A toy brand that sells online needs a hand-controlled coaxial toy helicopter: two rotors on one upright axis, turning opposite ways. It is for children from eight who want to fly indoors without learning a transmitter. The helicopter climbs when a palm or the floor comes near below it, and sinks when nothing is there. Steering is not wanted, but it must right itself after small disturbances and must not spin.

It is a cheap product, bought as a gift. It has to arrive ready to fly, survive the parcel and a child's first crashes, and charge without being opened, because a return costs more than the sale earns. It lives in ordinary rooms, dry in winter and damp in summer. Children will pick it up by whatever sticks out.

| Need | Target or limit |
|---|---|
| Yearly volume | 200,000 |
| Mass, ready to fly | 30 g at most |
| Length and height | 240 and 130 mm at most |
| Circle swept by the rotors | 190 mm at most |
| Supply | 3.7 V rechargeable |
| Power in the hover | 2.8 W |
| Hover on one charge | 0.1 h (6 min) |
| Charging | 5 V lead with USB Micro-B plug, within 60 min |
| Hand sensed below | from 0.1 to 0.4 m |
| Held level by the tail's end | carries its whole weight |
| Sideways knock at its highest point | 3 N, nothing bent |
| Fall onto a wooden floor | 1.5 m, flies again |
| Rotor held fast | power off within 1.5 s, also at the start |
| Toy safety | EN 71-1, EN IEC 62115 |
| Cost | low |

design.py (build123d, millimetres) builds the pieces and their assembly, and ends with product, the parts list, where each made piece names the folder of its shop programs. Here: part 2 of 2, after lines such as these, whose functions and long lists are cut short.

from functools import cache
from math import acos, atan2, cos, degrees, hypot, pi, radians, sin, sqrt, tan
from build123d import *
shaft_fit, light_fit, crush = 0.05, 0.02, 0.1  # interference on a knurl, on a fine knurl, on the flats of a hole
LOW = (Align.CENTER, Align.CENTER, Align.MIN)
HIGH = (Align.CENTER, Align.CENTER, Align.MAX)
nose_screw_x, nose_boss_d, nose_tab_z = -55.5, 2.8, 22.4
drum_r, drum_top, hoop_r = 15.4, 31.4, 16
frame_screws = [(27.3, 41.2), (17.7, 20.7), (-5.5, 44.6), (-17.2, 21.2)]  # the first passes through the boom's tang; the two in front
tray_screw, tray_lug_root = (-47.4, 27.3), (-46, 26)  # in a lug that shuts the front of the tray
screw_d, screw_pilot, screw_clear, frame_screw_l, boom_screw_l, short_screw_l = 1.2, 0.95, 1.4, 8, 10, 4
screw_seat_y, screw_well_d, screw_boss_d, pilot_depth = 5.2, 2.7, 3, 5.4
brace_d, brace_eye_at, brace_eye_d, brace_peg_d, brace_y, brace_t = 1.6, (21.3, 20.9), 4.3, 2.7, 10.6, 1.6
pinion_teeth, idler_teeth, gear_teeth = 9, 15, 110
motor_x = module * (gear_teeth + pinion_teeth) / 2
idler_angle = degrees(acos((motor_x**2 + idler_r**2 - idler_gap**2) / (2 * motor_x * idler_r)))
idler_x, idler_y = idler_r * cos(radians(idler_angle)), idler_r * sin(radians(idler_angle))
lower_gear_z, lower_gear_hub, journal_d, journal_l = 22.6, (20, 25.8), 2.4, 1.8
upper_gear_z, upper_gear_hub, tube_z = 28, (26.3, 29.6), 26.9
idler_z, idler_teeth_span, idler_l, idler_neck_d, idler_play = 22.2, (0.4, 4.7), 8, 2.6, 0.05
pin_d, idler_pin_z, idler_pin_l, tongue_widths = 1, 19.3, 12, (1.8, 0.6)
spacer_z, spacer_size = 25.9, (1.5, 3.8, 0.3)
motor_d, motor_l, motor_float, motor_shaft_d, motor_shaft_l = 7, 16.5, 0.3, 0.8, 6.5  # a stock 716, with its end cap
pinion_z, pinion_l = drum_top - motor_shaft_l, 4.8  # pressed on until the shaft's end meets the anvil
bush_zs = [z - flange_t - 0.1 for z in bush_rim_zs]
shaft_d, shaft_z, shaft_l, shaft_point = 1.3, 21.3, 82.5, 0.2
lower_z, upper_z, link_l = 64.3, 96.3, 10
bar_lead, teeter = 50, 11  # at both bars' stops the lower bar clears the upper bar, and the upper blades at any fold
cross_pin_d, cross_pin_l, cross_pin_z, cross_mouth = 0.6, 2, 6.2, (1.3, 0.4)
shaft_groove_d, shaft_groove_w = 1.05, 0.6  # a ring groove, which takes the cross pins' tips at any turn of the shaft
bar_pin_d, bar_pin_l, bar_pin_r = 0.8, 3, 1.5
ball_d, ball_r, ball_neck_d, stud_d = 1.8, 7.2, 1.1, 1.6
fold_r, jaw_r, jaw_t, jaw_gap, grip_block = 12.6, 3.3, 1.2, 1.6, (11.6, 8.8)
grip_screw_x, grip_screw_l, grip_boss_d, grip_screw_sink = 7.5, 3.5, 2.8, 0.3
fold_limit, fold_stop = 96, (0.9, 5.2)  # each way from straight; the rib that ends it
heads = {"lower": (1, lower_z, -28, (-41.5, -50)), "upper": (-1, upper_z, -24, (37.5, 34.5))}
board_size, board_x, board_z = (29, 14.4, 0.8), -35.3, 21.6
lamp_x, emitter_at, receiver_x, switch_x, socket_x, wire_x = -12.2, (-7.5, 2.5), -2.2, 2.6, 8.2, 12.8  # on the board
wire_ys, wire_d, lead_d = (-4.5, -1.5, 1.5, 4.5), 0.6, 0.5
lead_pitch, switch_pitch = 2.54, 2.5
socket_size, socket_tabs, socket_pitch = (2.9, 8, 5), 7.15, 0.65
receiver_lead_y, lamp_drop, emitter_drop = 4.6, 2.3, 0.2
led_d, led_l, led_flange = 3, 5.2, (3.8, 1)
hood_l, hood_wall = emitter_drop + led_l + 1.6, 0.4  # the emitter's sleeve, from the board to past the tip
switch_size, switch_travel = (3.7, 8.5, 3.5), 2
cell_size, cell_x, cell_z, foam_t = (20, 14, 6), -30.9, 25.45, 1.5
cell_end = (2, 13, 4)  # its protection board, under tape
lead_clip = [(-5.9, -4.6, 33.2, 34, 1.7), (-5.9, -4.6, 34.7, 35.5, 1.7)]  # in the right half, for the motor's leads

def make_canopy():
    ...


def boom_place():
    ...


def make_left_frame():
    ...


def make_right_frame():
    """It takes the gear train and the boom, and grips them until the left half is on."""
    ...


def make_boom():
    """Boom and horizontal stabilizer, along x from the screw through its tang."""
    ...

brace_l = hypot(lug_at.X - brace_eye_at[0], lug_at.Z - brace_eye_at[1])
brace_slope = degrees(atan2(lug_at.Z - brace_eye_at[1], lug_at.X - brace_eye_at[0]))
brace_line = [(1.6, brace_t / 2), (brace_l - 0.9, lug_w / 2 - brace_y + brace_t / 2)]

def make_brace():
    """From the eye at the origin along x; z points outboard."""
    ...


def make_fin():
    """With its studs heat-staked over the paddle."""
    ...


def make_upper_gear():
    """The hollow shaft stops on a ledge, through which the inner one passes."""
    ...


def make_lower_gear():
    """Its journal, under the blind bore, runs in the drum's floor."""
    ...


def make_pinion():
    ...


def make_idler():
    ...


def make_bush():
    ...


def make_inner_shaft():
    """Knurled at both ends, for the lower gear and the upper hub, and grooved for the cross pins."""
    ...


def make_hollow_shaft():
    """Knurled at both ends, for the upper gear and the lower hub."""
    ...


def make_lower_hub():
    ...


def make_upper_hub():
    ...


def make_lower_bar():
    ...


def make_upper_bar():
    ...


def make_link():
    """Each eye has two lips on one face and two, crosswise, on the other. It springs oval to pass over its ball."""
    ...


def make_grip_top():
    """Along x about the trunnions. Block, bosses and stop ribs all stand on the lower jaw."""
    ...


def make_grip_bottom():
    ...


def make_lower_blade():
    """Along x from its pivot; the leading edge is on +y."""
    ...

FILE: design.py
def make_upper_blade():
    with BuildPart() as blade:
        add(make_lower_blade())
        mirror(about=Plane.XZ, mode=Mode.REPLACE)
    return blade.part


# Holes in the board for the parts on its underside and for the leads
lamp_leads, emitter_leads = ([(x, y + side * lead_pitch / 2) for side in (1, -1)] for x, y in ((lamp_x, 0), emitter_at))
receiver_leads = [(receiver_x + k * lead_pitch, receiver_lead_y) for k in (-1, 0, 1)]
switch_leads = [(switch_x, k * switch_pitch) for k in (-1, 0, 1)]
socket_legs = [(socket_x, side * socket_tabs / 2) for side in (-1, 1)]
socket_pins = [(socket_x + 0.22 - k % 2, k * socket_pitch) for k in range(-2, 3)]
wire_pads = [(wire_x, y) for y in wire_ys]
lead_hole, leg_hole, pin_hole = 0.8, 1.35, 0.44


def make_board():
    with BuildPart() as board:
        with BuildSketch():
            RectangleRounded(*board_size[:2], 1)
            for places, d in ((lamp_leads + emitter_leads + receiver_leads + switch_leads + wire_pads, lead_hole),
                              (socket_legs, leg_hole), (socket_pins, pin_hole)):
                with Locations(*places):
                    Circle(d / 2, mode=Mode.SUBTRACT)
        extrude(amount=board_size[2])
    return board.part


def leads(places, below, size=(lead_d, lead_d)):
    """Adds the leads of a part that hangs under the board."""
    with Locations(*[(x, y, -below) for x, y in places]):
        Box(*size, below + board_size[2] + 0.7, align=LOW)


def led(at, drop, holes):
    """A 3 mm LED, looking down, its flange so far under the board."""
    with BuildPart() as diode:
        with Locations((*at, -drop)):
            Cylinder(led_d / 2, led_l, align=HIGH)
            fillet(diode.edges().sort_by(Axis.Z)[0], led_d / 2 - 0.05)
            Cylinder(led_flange[0] / 2, led_flange[1], align=HIGH)
        leads(holes, drop + 0.5)
    return diode.part


def make_lamp():
    """The flight light, whose clear dome shows under the nose."""
    return led((lamp_x, 0), lamp_drop, lamp_leads)


def make_emitter():
    return led(emitter_at, emitter_drop, emitter_leads)


def make_emitter_sleeve():
    """Stretched over the flange and pushed up to the board. Its mouth lies well under the receiver's lens, which so sees only the echo."""
    wide, narrow, step = led_flange[0] / 2 - light_fit, led_d / 2 - light_fit, -emitter_drop - led_flange[1]
    bore = [(wide, 0), (wide, step - 0.05), (narrow, step - 0.35), (narrow, -hood_l)]
    with BuildPart() as sleeve:
        with BuildSketch(Plane.XZ.offset(-emitter_at[1])):
            with Locations((emitter_at[0], 0)):
                Polygon(*bore, *[(r + hood_wall, z) for r, z in reversed(bore)], align=None)
        revolve(axis=Axis((*emitter_at, 0), (0, 0, 1)))
    return sleeve.part


def make_receiver():
    """A 38 kHz receiver, laid flat with its lens down."""
    with BuildPart() as receiver:
        with Locations((receiver_x, -0.5, 0)):
            Box(5, 7, 2.8, align=HIGH)
        with Locations((receiver_x, -1.5, -2.8)):
            Sphere(2)
        with Locations(*[(x, y + lead_d / 2, -1.2) for x, y in receiver_leads]):
            Box(lead_d, 2.5, lead_d, align=(Align.CENTER, Align.MAX, Align.MIN))
        with Locations((receiver_x, 2.6, -1.2)):
            Box(2 * lead_pitch, 0.6, lead_d, align=LOW)
        leads(receiver_leads, 1.2)
    return receiver.part


def make_switch_case():
    with BuildPart() as case:
        with Locations((switch_x, 0, 0)):
            Box(*switch_size, align=HIGH)
        with Locations((switch_x, 0, -switch_size[2])):
            Box(1.7, 1.5 + switch_travel, 1.5, align=LOW, mode=Mode.SUBTRACT)
        leads(switch_leads, 0.5)
    return case.part


def make_switch_knob():
    with BuildPart() as knob:
        with Locations((switch_x, -switch_travel / 2, 1.45 - switch_size[2])):
            Box(1.5, 1.5, 4.45, align=HIGH)
    return knob.part


def make_socket():
    """USB Micro-B, upright, its mouth 6.9 x 1.85."""
    *outside, height = socket_size
    with BuildPart() as socket:
        with BuildSketch():
            with Locations((socket_x, 0)):
                RectangleRounded(*outside, 0.5)
        extrude(amount=-height)
        with Locations((socket_x, 0, -height)):
            Box(1.85, 6.9, 3.5, align=LOW, mode=Mode.SUBTRACT)
        with Locations((socket_x + 0.3, 0, 0.8 - height)):
            Box(0.6, 5, 2.8, align=LOW)
        leads(socket_legs, 0.5, (1, 0.3))
        leads(socket_pins, 0.5, (0.25, 0.25))
    return socket.part


def make_cell():
    with BuildPart() as cell:
        Box(*cell_size, align=LOW)
        fillet(cell.edges().filter_by(Axis.X), 1.2)
        with BuildSketch(Plane.YZ.offset(cell_size[0] / 2)):
            with Locations((0, cell_size[2] / 2)):
                RectangleRounded(*cell_end[1:], 0.8)
        extrude(amount=cell_end[0])
    return cell.part


def make_foam_pad():
    """At its free height: the tray's roof squeezes it by a third."""
    with BuildPart() as pad:
        Box(5.5, 10, foam_t, align=LOW)
    return pad.part


def make_motor_can():
    with BuildPart() as can:
        Cylinder(motor_d / 2, motor_l, align=LOW)
        chamfer(can.edges().filter_by(GeomType.CIRCLE), 0.2)
        Cylinder(motor_shaft_d / 2 + 0.02, motor_l - 2, align=LOW, mode=Mode.SUBTRACT)
    return can.part


def make_motor_shaft():
    with BuildPart() as shaft:
        with Locations((0, 0, -motor_shaft_l)):
            Cylinder(motor_shaft_d / 2, motor_shaft_l + motor_l - 2.1, align=LOW)
    return shaft.part


def make_spacer():
    bore, outside, thickness = spacer_size
    with BuildPart() as spacer:
        Cylinder(outside / 2, thickness, align=LOW)
        Cylinder(bore / 2, thickness, align=LOW, mode=Mode.SUBTRACT)
    return spacer.part


def make_pin(d, length):
    """ISO 2338."""
    with BuildPart() as pin:
        Cylinder(d / 2, length, align=LOW)
        chamfer(pin.edges().filter_by(GeomType.CIRCLE), d / 10)
    return pin.part


def make_screw(d, length):
    """A pan-head tapping screw with a cross recess."""
    with BuildPart() as screw:
        with BuildSketch(Plane.XZ):
            Polygon((0, -length), (0.1 * d, -length), (d / 2, 0.8 * d - length), (d / 2, 0), (0.95 * d, 0),
                    (0.95 * d, 0.48 * d), (0.66 * d, 0.83 * d), (0, 0.83 * d), align=None)
        revolve(axis=Axis.Z)
        with BuildSketch(Plane.XY.offset(0.83 * d)):
            Rectangle(d, d / 4)
            Rectangle(d / 4, d)
        extrude(amount=-0.4 * d, mode=Mode.SUBTRACT)
    return screw.part


def meshed(teeth, toward, mate_teeth, mate_turn):
    """The turn of a gear whose mate lies in the direction toward and stands at mate_turn."""
    return toward + 180 / teeth + (toward + 180 - mate_turn) * mate_teeth / teeth


def head_place(name, turn=0, up=0):
    """The frame of a rotor head: x along its grip, turned on by turn in the rotor's own sense."""
    hand, z, heading, _ = heads[name]
    return Pos(0, 0, z + up) * Rot(0, 0, heading + hand * turn)


def blade_place(name, k):
    return head_place(name, 180 * k) * Pos(fold_r, 0, 0) * Rot(0, 0, heads[name][3][k])


def point(place, *local):
    return [round(v, 3) for v in (place * Pos(*local)).position]


def way(place, *local):
    return [round(v, 5) for v in (place * Pos(*local)).position - place.position]


if __name__ == "__main__":
    idler_turn = meshed(idler_teeth, degrees(atan2(-idler_y, motor_x - idler_x)), pinion_teeth, 0)
    upper_gear_turn = meshed(gear_teeth, 0, pinion_teeth, 0)
    lower_gear_turn = meshed(gear_teeth, idler_angle, idler_teeth, idler_turn)
    on_board, on_motor = Pos(board_x, 0, board_z), Pos(motor_x, 0, drum_top)
    pivot = {name: head_place(name, bar_lead - 90) for name in heads}
    halves = [(name, k) for name in heads for k in (0, 1)]
    brace_places = [Pos(brace_eye_at[0], side * brace_y, brace_eye_at[1]) * Rot(0, -brace_slope, 0) * Rot(-side * 90, 0, 0) for side in (-1, 1)]
    brace, bush, link, grip_top, grip_bottom = make_brace(), make_bush(), make_link(), make_grip_top(), make_grip_bottom()
    lower_blade, upper_blade = make_lower_blade(), make_upper_blade()
    bar_pin, cross_pin = make_pin(bar_pin_d, bar_pin_l), make_pin(cross_pin_d, cross_pin_l)
    frame_screw, short_screw, grip_screw = (make_screw(screw_d, length) for length in (frame_screw_l, short_screw_l, grip_screw_l))
    tang_seat, *frame_seats = (Plane.XZ.offset(screw_seat_y).location * Pos(*at) for at in (*frame_screws, tray_screw))

    assembly = Compound(children=[
        Pos() * make_right_frame(),  # Right frame-1
        Pos() * make_left_frame(),  # Left frame-1
        *[seat * frame_screw for seat in frame_seats],  # Frame screw
        tang_seat * make_screw(screw_d, boom_screw_l),  # Boom screw-1
        Pos() * make_canopy(),  # Canopy-1
        Pos(nose_screw_x, 0, nose_tab_z - 1) * Rot(180, 0, 0) * short_screw,  # Nose screw-1
        boom_place() * make_boom(),  # Boom-1
        *[place * brace for place in brace_places],  # Brace
        *[place * Pos(brace_l, 0, brace_line[1][1] + brace_t / 2) * short_screw for place in brace_places],  # Brace screw
        Pos() * make_fin(),  # Fin-1
        on_board * make_board(),  # Board-1
        on_board * make_lamp(),  # Lamp-1
        on_board * make_emitter(),  # Emitter-1
        on_board * make_emitter_sleeve(),  # Emitter sleeve-1
        on_board * make_receiver(),  # Receiver-1
        on_board * make_switch_case(),  # Switch case-1
        on_board * make_switch_knob(),  # Switch knob-1
        on_board * make_socket(),  # Charging socket-1
        Pos(cell_x, 0, cell_z) * make_cell(),  # Cell-1
        Pos(cell_x, 0, cell_z + cell_size[2]) * make_foam_pad(),  # Foam pad-1
        on_motor * make_motor_can(),  # Motor can-1
        on_motor * make_motor_shaft(),  # Motor shaft-1
        Pos(motor_x, 0, pinion_z) * make_pinion(),  # Pinion-1
        Pos(idler_x, idler_y, idler_z) * Rot(0, 0, idler_turn) * make_idler(),  # Idler-1
        Pos(idler_x, idler_y, idler_pin_z) * make_pin(pin_d, idler_pin_l),  # Idler pin-1
        Pos(0, 0, upper_gear_z) * Rot(0, 0, upper_gear_turn) * make_upper_gear(),  # Upper gear-1
        Pos(0, 0, lower_gear_z) * Rot(0, 0, lower_gear_turn) * make_lower_gear(),  # Lower gear-1
        Pos(0, 0, spacer_z) * make_spacer(),  # Spacer-1
        *[Pos(0, 0, z) * bush for z in bush_zs],  # Bush
        Pos(0, 0, tube_z) * make_hollow_shaft(),  # Hollow shaft-1
        pivot["upper"] * Pos(0, 0, shaft_z - upper_z) * make_inner_shaft(),  # Inner shaft-1
        pivot["lower"] * make_lower_hub(),  # Lower hub-1
        pivot["upper"] * make_upper_hub(),  # Upper hub-1
        *[pivot["upper"] * Rot(0, 0, 180 * k) * Pos(shaft_groove_d / 2, 0, cross_pin_z) * Rot(0, 90, 0) * cross_pin for k in (0, 1)],  # Cross pin
        head_place("lower", bar_lead, link_l) * make_lower_bar(),  # Lower bar-1
        head_place("upper", bar_lead, link_l) * make_upper_bar(),  # Upper bar-1
        *[pivot[name] * Rot(0, 0, 180 * k) * Pos(bar_pin_r, 0, link_l) * Rot(0, 90, 0) * bar_pin for name, k in halves],  # Bar pin
        *[head_place(name) * grip_top for name in heads],  # Grip top
        *[head_place(name) * grip_bottom for name in heads],  # Grip bottom
        *[head_place(name, 180 * k) * Pos(grip_screw_x, 0, grip_screw_sink - jaw_gap / 2 - jaw_t) * Rot(180, 0, 0) * grip_screw for name, k in halves],  # Grip screw
        *[head_place(name, 180 * k) * Pos(0, ball_r, 0) * Rot(90, 0, 90) * link for name, k in halves],  # Link
        *[blade_place("lower", k) * lower_blade for k in (0, 1)],  # Lower blade
        *[blade_place("upper", k) * upper_blade for k in (0, 1)],  # Upper blade
    ])

    def moulded(folder, material, finish):
        return {"folder": folder, "material": material, "finish": finish}

    def bought(name, material, finish, grams):
        return {"bought": name, "material": material, "finish": finish, "grams": grams}

    BLACK, YELLOW, WHITE, ACETAL = "#2b2c2e plastic", "#ffd500 plastic", "#e8e6dc plastic", "acetal (POM)"
    MOTOR, SWITCH = "coreless motor 716, 7 x 16.5, with knurled shaft, 3.7 V 55000 rpm 4.4 W", "slide switch SS12D00G3, 50 V 0.5 A"
    UP, clip_z = [0, 0, 1], (lead_clip[0][3] + lead_clip[1][2]) / 2

    bodies = {"frame": ["Right frame-1"], "switch": ["Switch knob-1"], "motor": ["Motor shaft-1", "Pinion-1"], "idler": ["Idler-1"],
              "lower rotor": ["Hollow shaft-1", "Upper gear-1", "Lower hub-1", "Bar pin-1", "Bar pin-2"],
              "upper rotor": ["Inner shaft-1", "Lower gear-1", "Spacer-1", "Upper hub-1", "Cross pin-1", "Cross pin-2", "Bar pin-3", "Bar pin-4"]}
    joints = [
        {"name": "lower rotor", "type": "hinge", "on": "frame", "moves": "lower rotor", "at": [0, 0, lower_z], "axis": UP},
        {"name": "upper rotor", "type": "hinge", "on": "frame", "moves": "upper rotor", "at": [0, 0, upper_z], "axis": UP},
        {"name": "motor", "type": "hinge", "on": "frame", "moves": "motor", "at": [motor_x, 0, drum_top], "axis": UP},
        {"name": "idler", "type": "hinge", "on": "frame", "moves": "idler", "at": [idler_x, idler_y, idler_z + idler_l / 2], "axis": UP},
        {"name": "switch", "type": "slide", "on": "frame", "moves": "switch", "at": point(on_board, switch_x, 0, -switch_size[2]), "axis": [0, 1, 0],
         "range": [0, switch_travel], "holds_by": ["Switch knob-1", "Switch case-1"]}]
    loops, grip_steps, bar_steps = [], {}, {}
    for n, (name, (hand, _, _, folds)) in enumerate(heads.items()):
        Name, bar, grip = name.title(), head_place(name, bar_lead, link_l), head_place(name)
        top, bottom, pair = f"Grip top-{n + 1}", f"Grip bottom-{n + 1}", (2 * n + 1, 2 * n + 2)
        bodies[f"{name} bar"] = [f"{Name} bar-1"]
        bodies[f"{name} grip"] = [top, bottom, *[f"Grip screw-{i}" for i in pair]]
        joints += [
            {"name": f"{name} bar", "type": "hinge", "on": f"{name} rotor", "moves": f"{name} bar", "at": point(bar), "axis": way(bar, 0, 1, 0),
             "range": [-teeter, teeter], "holds_by": "load"},
            {"name": f"{name} grip", "type": "hinge", "on": f"{name} rotor", "moves": f"{name} grip", "at": point(grip), "axis": way(grip, 1, 0, 0)}]
        for k, i in enumerate(pair):
            side, blade = head_place(name, 180 * k), f"{Name} blade-{k + 1}"
            bodies[f"{name} link {k + 1}"], bodies[f"{name} blade {k + 1}"] = [f"Link-{i}"], [blade]
            joints += [
                {"name": f"{name} link {k + 1}", "type": "ball", "on": f"{name} bar", "moves": f"{name} link {k + 1}",
                 "at": point(side, 0, ball_r, link_l), "axis": UP},
                {"name": f"{name} blade {k + 1}", "type": "hinge", "on": f"{name} grip", "moves": f"{name} blade {k + 1}", "at": point(side, fold_r, 0, 0),
                 "axis": [0, 0, hand], "range": [side * fold_limit - hand * folds[k] for side in (-1, 1)], "holds_by": "load"}]
            loops.append({"type": "ball", "between": [f"{name} link {k + 1}", f"{name} grip"], "at": point(side, 0, ball_r, 0), "axis": UP})
        grip_steps[name] = [
            {"put": [f"{Name} hub-1"]},
            {"put": [bottom], "from": [0, 0, -1], "travel": 20},
            {"put": [f"{Name} blade-1", f"{Name} blade-2"], "from": UP, "travel": 15},
            {"put": [top], "from": UP, "travel": 20},
            {"put": [f"Grip screw-{i}" for i in pair], "from": [0, 0, -1], "travel": 8}]
        bar_steps[name] = [
            {"put": [f"{Name} bar-1"], "from": UP, "travel": 12},
            *[{"put": [f"Bar pin-{i}"], "from": way(pivot[name], side, 0, 0), "travel": 6} for i, side in zip(pair, (1, -1))],
            *[{"put": [f"Link-{i}"], "from": way(grip, 0, side, 0), "travel": 4} for i, side in zip(pair, (1, -1))]]

    def straighten(share):
        return {f"{name} blade {k + 1}": -share * heads[name][0] * heads[name][3][k] for name, k in halves}

    product = {
        "name": "Hand-controlled coaxial toy helicopter",
        "yearly": 200000,
        "pieces": {
            "Right frame": moulded("right_frame", "PP", BLACK),
            "Left frame": moulded("left_frame", "PP", BLACK),
            "Canopy": moulded("canopy", "PP", YELLOW),
            "Boom": moulded("boom", "PP", BLACK),
            "Brace": moulded("brace", "PP", BLACK),
            "Fin": {**moulded("fin", "ABS", YELLOW), "set": True},
            "Pinion": moulded("pinion", "PA6", WHITE),
            "Idler": moulded("idler", ACETAL, WHITE),
            "Upper gear": moulded("upper_gear", ACETAL, BLACK),
            "Lower gear": moulded("lower_gear", ACETAL, BLACK),
            "Bush": moulded("bush", "PA6", BLACK),
            "Lower hub": moulded("lower_hub", ACETAL, BLACK),
            "Upper hub": moulded("upper_hub", ACETAL, BLACK),
            "Lower bar": moulded("lower_bar", "ABS", BLACK),
            "Upper bar": moulded("upper_bar", "ABS", BLACK),
            "Grip top": moulded("grip_top", "ABS", BLACK),
            "Grip bottom": moulded("grip_bottom", "ABS", BLACK),
            "Link": moulded("link", "PA6", BLACK),
            "Lower blade": moulded("lower_blade", "PP", "#45474a plastic"),
            "Upper blade": moulded("upper_blade", "PP", "#45474a plastic"),
            "Hollow shaft": {"folder": "hollow_shaft", "material": "brass C260", "finish": "brass"},
            "Inner shaft": {"folder": "inner_shaft", "material": "stainless steel 420", "finish": "stainless steel"},
            "Board": {"folder": "board", "material": "FR4", "finish": "green plastic"},
            "Motor can": bought(MOTOR, "steel", "nickel", 2.65),
            "Motor shaft": bought(MOTOR, "steel", "steel", 0.08),
            "Cell": bought("lithium polymer pouch cell 601420, 3.7 V 90 mAh 25C, 22 long with its protection circuit", "aluminium", "aluminium", 2.5),
            "Foam pad": bought("self-adhesive foam pad 5.5 x 10 x 1.5", "foam", "white plastic", 0.01),
            "Lamp": bought("blue LED 3 mm, clear, 3 V 0.01 W", "acrylic", "clear", 0.08),
            "Emitter": bought("infrared LED 3 mm, 940 nm, 1.2 V 0.03 W", "acrylic", "clear", 0.08),
            "Emitter sleeve": bought(f"black silicone sleeving 3 x 0.4, opaque to infrared, cut to {hood_l:g}", "silicone", "black rubber", 0.04),
            "Receiver": bought("infrared receiver TSOP38238, 38 kHz 3.7 V", "ABS", "black plastic", 0.2),
            "Switch case": bought(SWITCH, "steel", "nickel", 0.25),
            "Switch knob": bought(SWITCH, "ABS", "black plastic", 0.02),
            "Charging socket": bought("USB Micro-B socket, upright, Wuerth 614105150721, 5 V 1 A", "steel", "nickel", 0.2),
            "Spacer": bought("washer DIN 125 for M1.4, brass", "brass", "brass", 0.03),
            "Idler pin": {"bought": f"ISO2338 {pin_d}x{idler_pin_l}"},
            "Bar pin": {"bought": f"ISO2338 {bar_pin_d}x{bar_pin_l}"},
            "Cross pin": {"bought": f"ISO2338 {cross_pin_d}x{cross_pin_l}"},
            "Frame screw": {"bought": f"TAPPING {screw_d}x{frame_screw_l}"},
            "Boom screw": {"bought": f"TAPPING {screw_d}x{boom_screw_l}"},
            "Nose screw": {"bought": f"TAPPING {screw_d}x{short_screw_l}"},
            "Brace screw": {"bought": f"TAPPING {screw_d}x{short_screw_l}"},
            "Grip screw": {"bought": f"TAPPING {screw_d}x{grip_screw_l}"}},
        "bodies": bodies,
        "joins": [
            ["Pinion-1", "Motor shaft-1", "press"], ["Upper gear-1", "Hollow shaft-1", "press"], ["Lower hub-1", "Hollow shaft-1", "press"],
            ["Lower gear-1", "Inner shaft-1", "press"], ["Upper hub-1", "Inner shaft-1", "press"],
            ["Cross pin-1", "Upper hub-1", "press"], ["Cross pin-2", "Upper hub-1", "press"], ["Boom-1", "Right frame-1", "press"],
            *[[f"Bar pin-{i + 1}", f"{name.title()} hub-1", "press"] for i, (name, _) in enumerate(halves)],
            ["Brace-1", "Left frame-1", "press"], ["Brace-2", "Right frame-1", "press"],  # pushed on over a ring, which also keeps them on
            ["Fin-1", "Boom-1", "stake"], ["Canopy-1", "Left frame-1", "snap"], ["Canopy-1", "Right frame-1", "snap"],
            *[[f"{part}-1", "Board-1", "solder"] for part in ("Lamp", "Emitter", "Receiver", "Switch case", "Charging socket")],
            ["Emitter sleeve-1", "Emitter-1", "press"],
            ["Foam pad-1", "Cell-1", "glue"]],
        "joints": joints,
        "loops": loops,
        "stops": [{"joint": f"{name} bar", "at": end, "between": [f"{name.title()} bar-1", f"{name.title()} hub-1"]}
                  for name in heads for end in (-teeter, teeter)],
        "couples": [
            {"follows": "lower rotor", "drive": "motor", "ratio": -pinion_teeth / gear_teeth, "between": ["Upper gear-1", "Pinion-1"]},
            {"follows": "idler", "drive": "motor", "ratio": -pinion_teeth / idler_teeth, "between": ["Idler-1", "Pinion-1"]},
            {"follows": "upper rotor", "drive": "idler", "ratio": -idler_teeth / gear_teeth, "between": ["Lower gear-1", "Idler-1"]}],
        # One motor of 0.64 mN m an ampere and 1.1 ohms turns both rotors. The hover asks 0.48 mN m at 26,100 rpm (rotors 2,100 rpm);
        # full power asks 0.67 mN m at 30,400 rpm, for a thrust of 1.4 times the weight; stalled it gives 1.6 mN m, until the board cuts it.
        "drives": [{"joint": "motor", "by": ["Motor can-1", "Motor shaft-1"], "rated": 0.00072, "peak": 0.0016, "speed": 182000}],
        "balances": True,
        # The cell, 3.7 V, feeds the motor through two MOSFETs and a shunt: 0.8 A in the hover, 1.2 A at full power. After a starting
        # ramp of 1 s, over 70% of a standing motor's current at the present duty and cell voltage, for 0.1 s, is a blocked rotor,
        # and the controller cuts the motor. The cell's own circuit cuts at a short or when flat.
        # The slide switch feeds the controller, lamp, emitter and receiver, 30 mA; opened, it leaves the gates pulled low, and is the stop.
        # Cell and motor each have a pair of soldered 30 AWG leads; the motor's run through a clip above the gears.
        # The socket brings 5 V, 0.14 A to the charger, which shows red, then green; the rotors cannot start on the lead.
        "cables": [
            *[{"d": wire_d, "finish": finish, "through": [
                ["frame", point(on_board, x, y, board_size[2]), UP],
                ["frame", [-20.1, y, 24.8], [1, 0, 0]],
                ["frame", [-16.6, y, 27.4], UP],
                ["frame", [cell_x + cell_size[0] / 2 + cell_end[0], y, 29.8], [-1, 0, 0]]]}
              for (x, y), finish in zip(wire_pads[:2], ("black plastic", "red plastic"))],
            *[{"d": wire_d, "finish": finish, "through": [
                ["frame", point(on_board, x, y, board_size[2]), UP],
                ["frame", [-20.1, y, 24.8], [1, 0, 0]],
                ["frame", [-16.6, y, 28.5], UP],
                ["frame", [-11, lane, clip_z], [1, 0, 0]],
                ["frame", [1, lane, clip_z], [1, 0, 0]],
                ["frame", [7.6, lane - 1, 43], UP],
                ["frame", [motor_x - 3, lane - 2, drum_top + motor_l + wire_d], [1, 0, 0]],
                ["frame", [motor_x, lane - 2, drum_top + motor_l + wire_d / 2], [1, 0, -0.2]]]}
              for (x, y), lane, finish in zip(wire_pads[2:], (2.6, 3.6), ("red plastic", "blue plastic"))]],
        "order": [
            {"group": "lower head", "steps": [*grip_steps["lower"], *bar_steps["lower"]]},
            {"group": "upper head", "steps": grip_steps["upper"]},
            {"group": "spindle", "steps": [
                {"put": ["Inner shaft-1"]},
                {"put": ["Lower gear-1"], "from": [0, 0, -1], "travel": 8},
                {"put": ["Spacer-1"], "from": UP, "travel": 80}]},
            # The upper hub is pressed on its flat top before its bar goes on, while tube and lower hub guide the inner shaft
            {"group": "mast", "steps": [
                {"put": ["Hollow shaft-1"]},
                {"put": ["Upper gear-1"], "from": [0, 0, -1], "travel": 8},
                {"put": ["Bush-1", "Bush-2"], "from": UP, "travel": 45},
                {"put": ["@lower head"], "from": UP, "travel": 15},
                {"put": ["@spindle"], "from": [0, 0, -1], "travel": 85},
                {"put": ["@upper head"], "from": UP, "travel": 22},
                *[{"put": [f"Cross pin-{i}"], "from": way(pivot["upper"], side, 0, 0), "travel": 5} for i, side in ((1, 1), (2, -1))],
                *bar_steps["upper"]]},
            {"group": "idler", "steps": [{"put": ["Idler-1"]}, {"put": ["Idler pin-1"], "from": [0, 0, -1], "travel": 14}]},
            {"group": "motor", "steps": [{"put": ["Motor can-1", "Motor shaft-1"]}, {"put": ["Pinion-1"], "from": [0, 0, -1], "travel": 8}]},
            {"group": "tail", "steps": [{"put": ["Boom-1"]}, {"put": ["Fin-1"], "from": [0, -1, 0], "travel": 8}]},
            {"group": "controller", "steps": [
                {"put": ["Board-1"]},
                {"put": ["Lamp-1", "Emitter-1", "Receiver-1", "Charging socket-1"], "from": [0, 0, -1], "travel": 6},
                {"put": ["Switch case-1", "Switch knob-1"], "from": [0, 0, -1], "travel": 6},
                {"put": ["Emitter sleeve-1"], "from": [0, 0, -1], "travel": 8}]},
            {"group": "battery", "steps": [{"put": ["Cell-1"]}, {"put": ["Foam pad-1"], "from": UP, "travel": 4}]},
            {"put": ["Right frame-1"]},
            *[{"put": [f"@{group}"], "from": [0, -1, 0], "travel": 35} for group in ("idler", "mast", "motor")],  # the free gears roll into mesh
            {"put": ["@controller"], "from": [0, -1, 0], "travel": 20},
            {"put": ["@battery"], "from": [0, -1, 0], "travel": 20},
            {"put": ["@tail"], "from": [0, -1, 0], "travel": 10},
            {"put": ["Left frame-1"], "from": [0, -1, 0], "travel": 30},
            {"put": ["Boom screw-1", *[f"Frame screw-{i + 1}" for i in range(len(frame_seats))]], "from": [0, -1, 0], "travel": 18},
            *[{"put": [f"{piece}-{i}"], "from": [0, side, 0], "travel": 8} for i, side in ((1, -1), (2, 1)) for piece in ("Brace", "Brace screw")],
            {"put": ["Canopy-1"], "from": [-1, 0, 0], "travel": 80},
            {"put": ["Nose screw-1"], "from": [0, 0, -1], "travel": 8}],
        "show": [
            {"move": {"switch": switch_travel}, "seconds": 0.5},
            {"move": {"motor": -1500, **straighten(1)}, "seconds": 1.5},
            {"move": {"motor": -4000, "lower bar": 8, "upper bar": -8}, "seconds": 1.2, "steady": True},
            {"move": {"motor": -6500, "lower bar": -8, "upper bar": 8}, "seconds": 1.2, "steady": True},
            {"move": {"motor": -9000, "lower bar": 0, "upper bar": 0}, "seconds": 1.2, "steady": True}],
        "spec": {"size": [None, None, 115], "grams": 23.4, "volts": 3.7, "watts": 2.8, "run_hours": 0.1}}
